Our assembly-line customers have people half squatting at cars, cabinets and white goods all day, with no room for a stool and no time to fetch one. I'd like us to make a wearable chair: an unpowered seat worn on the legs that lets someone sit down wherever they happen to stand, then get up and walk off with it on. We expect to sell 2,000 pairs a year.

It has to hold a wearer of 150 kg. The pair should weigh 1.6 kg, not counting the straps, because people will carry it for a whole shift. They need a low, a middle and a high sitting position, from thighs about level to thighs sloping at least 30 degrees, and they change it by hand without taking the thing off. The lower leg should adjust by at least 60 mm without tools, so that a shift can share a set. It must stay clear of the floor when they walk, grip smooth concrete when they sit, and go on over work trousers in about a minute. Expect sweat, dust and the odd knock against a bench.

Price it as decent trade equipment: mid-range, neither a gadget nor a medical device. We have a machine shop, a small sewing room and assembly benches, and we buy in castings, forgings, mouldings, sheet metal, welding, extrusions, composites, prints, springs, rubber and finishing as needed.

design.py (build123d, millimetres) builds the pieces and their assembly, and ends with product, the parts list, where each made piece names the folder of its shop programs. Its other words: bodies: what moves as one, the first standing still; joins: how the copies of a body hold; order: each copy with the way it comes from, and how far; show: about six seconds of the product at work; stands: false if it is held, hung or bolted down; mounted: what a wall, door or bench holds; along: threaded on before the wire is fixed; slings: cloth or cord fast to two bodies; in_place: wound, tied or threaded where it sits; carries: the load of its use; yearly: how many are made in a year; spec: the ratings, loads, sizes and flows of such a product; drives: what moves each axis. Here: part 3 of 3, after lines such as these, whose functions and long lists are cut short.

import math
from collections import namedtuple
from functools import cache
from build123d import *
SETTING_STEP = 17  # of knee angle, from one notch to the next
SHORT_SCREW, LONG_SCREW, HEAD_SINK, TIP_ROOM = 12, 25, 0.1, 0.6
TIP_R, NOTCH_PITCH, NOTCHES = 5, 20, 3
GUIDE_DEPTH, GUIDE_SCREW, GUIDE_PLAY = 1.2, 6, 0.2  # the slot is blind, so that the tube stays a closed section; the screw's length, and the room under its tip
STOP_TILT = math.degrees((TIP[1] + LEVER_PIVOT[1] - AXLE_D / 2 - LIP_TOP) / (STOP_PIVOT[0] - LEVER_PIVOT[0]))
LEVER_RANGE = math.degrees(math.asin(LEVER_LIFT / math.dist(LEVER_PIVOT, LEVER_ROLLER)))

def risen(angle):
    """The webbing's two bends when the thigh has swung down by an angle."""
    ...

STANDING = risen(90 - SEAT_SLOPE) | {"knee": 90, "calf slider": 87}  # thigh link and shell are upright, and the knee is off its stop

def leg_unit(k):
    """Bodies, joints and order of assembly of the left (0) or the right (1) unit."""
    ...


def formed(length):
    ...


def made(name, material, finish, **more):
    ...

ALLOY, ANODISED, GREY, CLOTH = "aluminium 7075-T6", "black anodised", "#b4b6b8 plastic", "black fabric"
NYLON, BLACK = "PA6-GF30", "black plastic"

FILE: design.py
BUCKLE = {"bought": "side-release buckle 25 mm, with a ladder-lock clip at each end", "material": "acetal (POM)", "finish": "black plastic", "grams": 4}
GLIDE = {"bought": "tri-glide strap clip 25 mm", "material": "acetal (POM)", "finish": "black plastic", "grams": 2}
BUSH = {"bought": "flanged steel-backed PTFE plain bearing 8 x 10 x 5.5", "material": "steel DC01", "finish": "tinned steel", "grams": 1.8}

PIECES = {
    **{name: piece for n in ("Thigh link", "Strut", "Prop", "Extension tube") for name, piece in made(n, ALLOY, ANODISED).items()},
    **made("Left seat", NYLON, GREY), **made("Right seat", NYLON, GREY), **made("Calf shell", NYLON, GREY),
    **made("Upper connector", NYLON, BLACK), **made("Lower link", NYLON, BLACK), **made("End stop", NYLON, BLACK),
    **made("Band", "ASA", "#d8ee4a plastic"), **made("Plug", "ASA", "white plastic"), **made("Slider cheek", "acetal (POM)", BLACK),
    **made("Release lever", "aluminium A380", "black paint"),
    **made("Stop body", "alloy steel 42CrMo4", "blackened steel"), **made("Roller fork", "brass C360", "brass"),
    **made("Knee pin", "stainless steel 420", "stainless steel"), **made("Prop pin", "stainless steel 420", "stainless steel"),
    **made("Link pin", "stainless steel 303", "stainless steel"),
    **made("Slider pin", "stainless steel 303", "stainless steel"), **made("Bracket pin", "stainless steel 303", "stainless steel"),
    **made("Prop spring", "spring steel", "steel"), **made("Slider spring", "spring steel", "steel"), **made("Tip spring", "spring steel", "steel"),
    **made("Lock button", "stainless steel 304", "stainless steel", set=True), **made("Lock spring", "stainless spring steel 301", "stainless steel", flexible=True),
    **made("Foot core", ALLOY, "aluminium"), **made("Foot", "rubber EPDM", "black rubber"), **made("Knee buffer", "rubber NBR", "black rubber"),
    **made("Calf liner", "foam", "black foam"), **made("Shin pad", "foam", "black foam"),
    **{name: piece for n in ("Shin wrap", "Shin hook strap", "Knee strap", "Adjuster tab", "Left thigh strap", "Right thigh strap",
                               "Left hook strap", "Right hook strap", "Seat tie", "Front hanger", "Waist belt")
       for name, piece in made(n, "fabric", CLOTH).items()},
    **{name: {"bought": size} for name, size in {
        "Guide screw": f"ISO7380 M2.5x{GUIDE_SCREW}", "Link magnet": "MAGNET 6x2", "Stop magnet": "MAGNET 6x2",
        "End pin": "ISO2338 3x32", "Stop axle": "ISO2338 3x26", "Lever pin": "ISO2338 3x26", "Lever axle": "ISO2338 3x6",
        "Anchor pin": "ISO2338 3x24", "Heel pin": "ISO2338 2.5x16", "Crank pin": "ISO2338 3x18", "Tip axle": "ISO2338 3x26",
        "Lever bearing inner": "BEARING 683", "Lever bearing outer": "BEARING 683", "Tip bearing inner": "BEARING 623", "Tip bearing outer": "BEARING 623",
        "Knee clip": "DIN6799 6", "Prop clip": "DIN6799 6", "Link clip": "DIN6799 3.2", "Slider clip": "DIN6799 3.2", "Bracket clip": "DIN6799 3.2"}.items()},
    "Knee bush": BUSH, "Prop bush": BUSH, "Front glide": GLIDE,
    "Seat screw": formed(SHORT_SCREW), "Connector screw": formed(SHORT_SCREW), "Cheek screw": formed(LONG_SCREW),
    "Hook tape": {"bought": "hook-and-loop tape 25 x 50", "material": "fabric", "finish": CLOTH, "grams": 1},
    "Adjuster": BUCKLE, "Adjuster socket": BUCKLE, "Buckle socket": BUCKLE, "Buckle plug": BUCKLE,
}
UNITS = [leg_unit(0), leg_unit(1)]
FRONT_HANGERS, FRONT_GLIDES = ([f"{name}-1", f"{name}-2"] for name in ("Front hanger", "Front glide"))
SWING, STANCE = risen(62) | {"knee": 70, "calf slider": 99}, STANDING | risen(80)
PINCHED, LATCHED = {"selector.turn": STOP_TILT, "release lever": LEVER_RANGE}, {"selector.turn": 0, "release lever": 0}


def pose(seconds, left, right=None):
    hands = {"left": left, "right": right or left}
    return {"move": {f"{hand} {joint}": value for hand, move in hands.items() for joint, value in move.items()}, "seconds": seconds}


product = {
    "name": "Wearable chairless chair exoskeleton",
    "yearly": 2000,
    "pieces": PIECES,
    "bodies": {"belt": ["Waist belt-1", "Buckle socket-1", "Buckle plug-1", *FRONT_GLIDES],
               **UNITS[0]["bodies"], **UNITS[1]["bodies"]},
    **{key: UNITS[0][key] + UNITS[1][key] for key in ("joints", "limbs", "loops", "followers", "stops", "bends", "springs")},
    "joins": UNITS[0]["joins"] + UNITS[1]["joins"] + [["Buckle socket-1", "Waist belt-1", "clamp"], ["Buckle plug-1", "Waist belt-1", "clamp"]],
    "slings": UNITS[0]["slings"] + UNITS[1]["slings"] + [["Seat tie-1", "left thigh", "right thigh"]],
    "order": UNITS[0]["order"] + UNITS[1]["order"] + [
        {"put": ["Seat tie-1", *FRONT_HANGERS], "in_place": "threaded"},
        {"put": ["Waist belt-1"], "in_place": "threaded"},
        {"put": ["Buckle socket-1", "Buckle plug-1"], "along": "Waist belt-1"},
        *[{"put": [glide], "along": hanger} for glide, hanger in zip(FRONT_GLIDES, FRONT_HANGERS)]],
    "show": [
        pose(1.2, STANDING),
        pose(0.5, SWING, STANCE), pose(0.6, STANCE, SWING),
        pose(0.5, STANDING | PINCHED), pose(0.5, {"selector.slide": (NOTCHES - 1) * NOTCH_PITCH}), pose(0.2, LATCHED),
        pose(1.1, risen(24) | {"knee": (NOTCHES - 1) * SETTING_STEP + 0.2, "calf slider": 30}),
        pose(0.5, risen(28) | {"knee": 40} | PINCHED), pose(0.4, {"selector.slide": 0}), pose(0.2, LATCHED),
        pose(0.9, risen(0) | {"knee": 0, "calf slider": 0})],
    "carries": [{"on": ["Left seat-1", "Right seat-1"], "newtons": 1472}],  # a wearer of 150 kg
    "drives": [],  # it is passive: the wearer's legs move it
    "stands": False,  # it is worn
    "mounted": ["Waist belt-1", "Calf shell-1", "Calf shell-2"],  # the wearer holds these; the feet only stand on the floor
    "spec": {"grams": 1600},
}
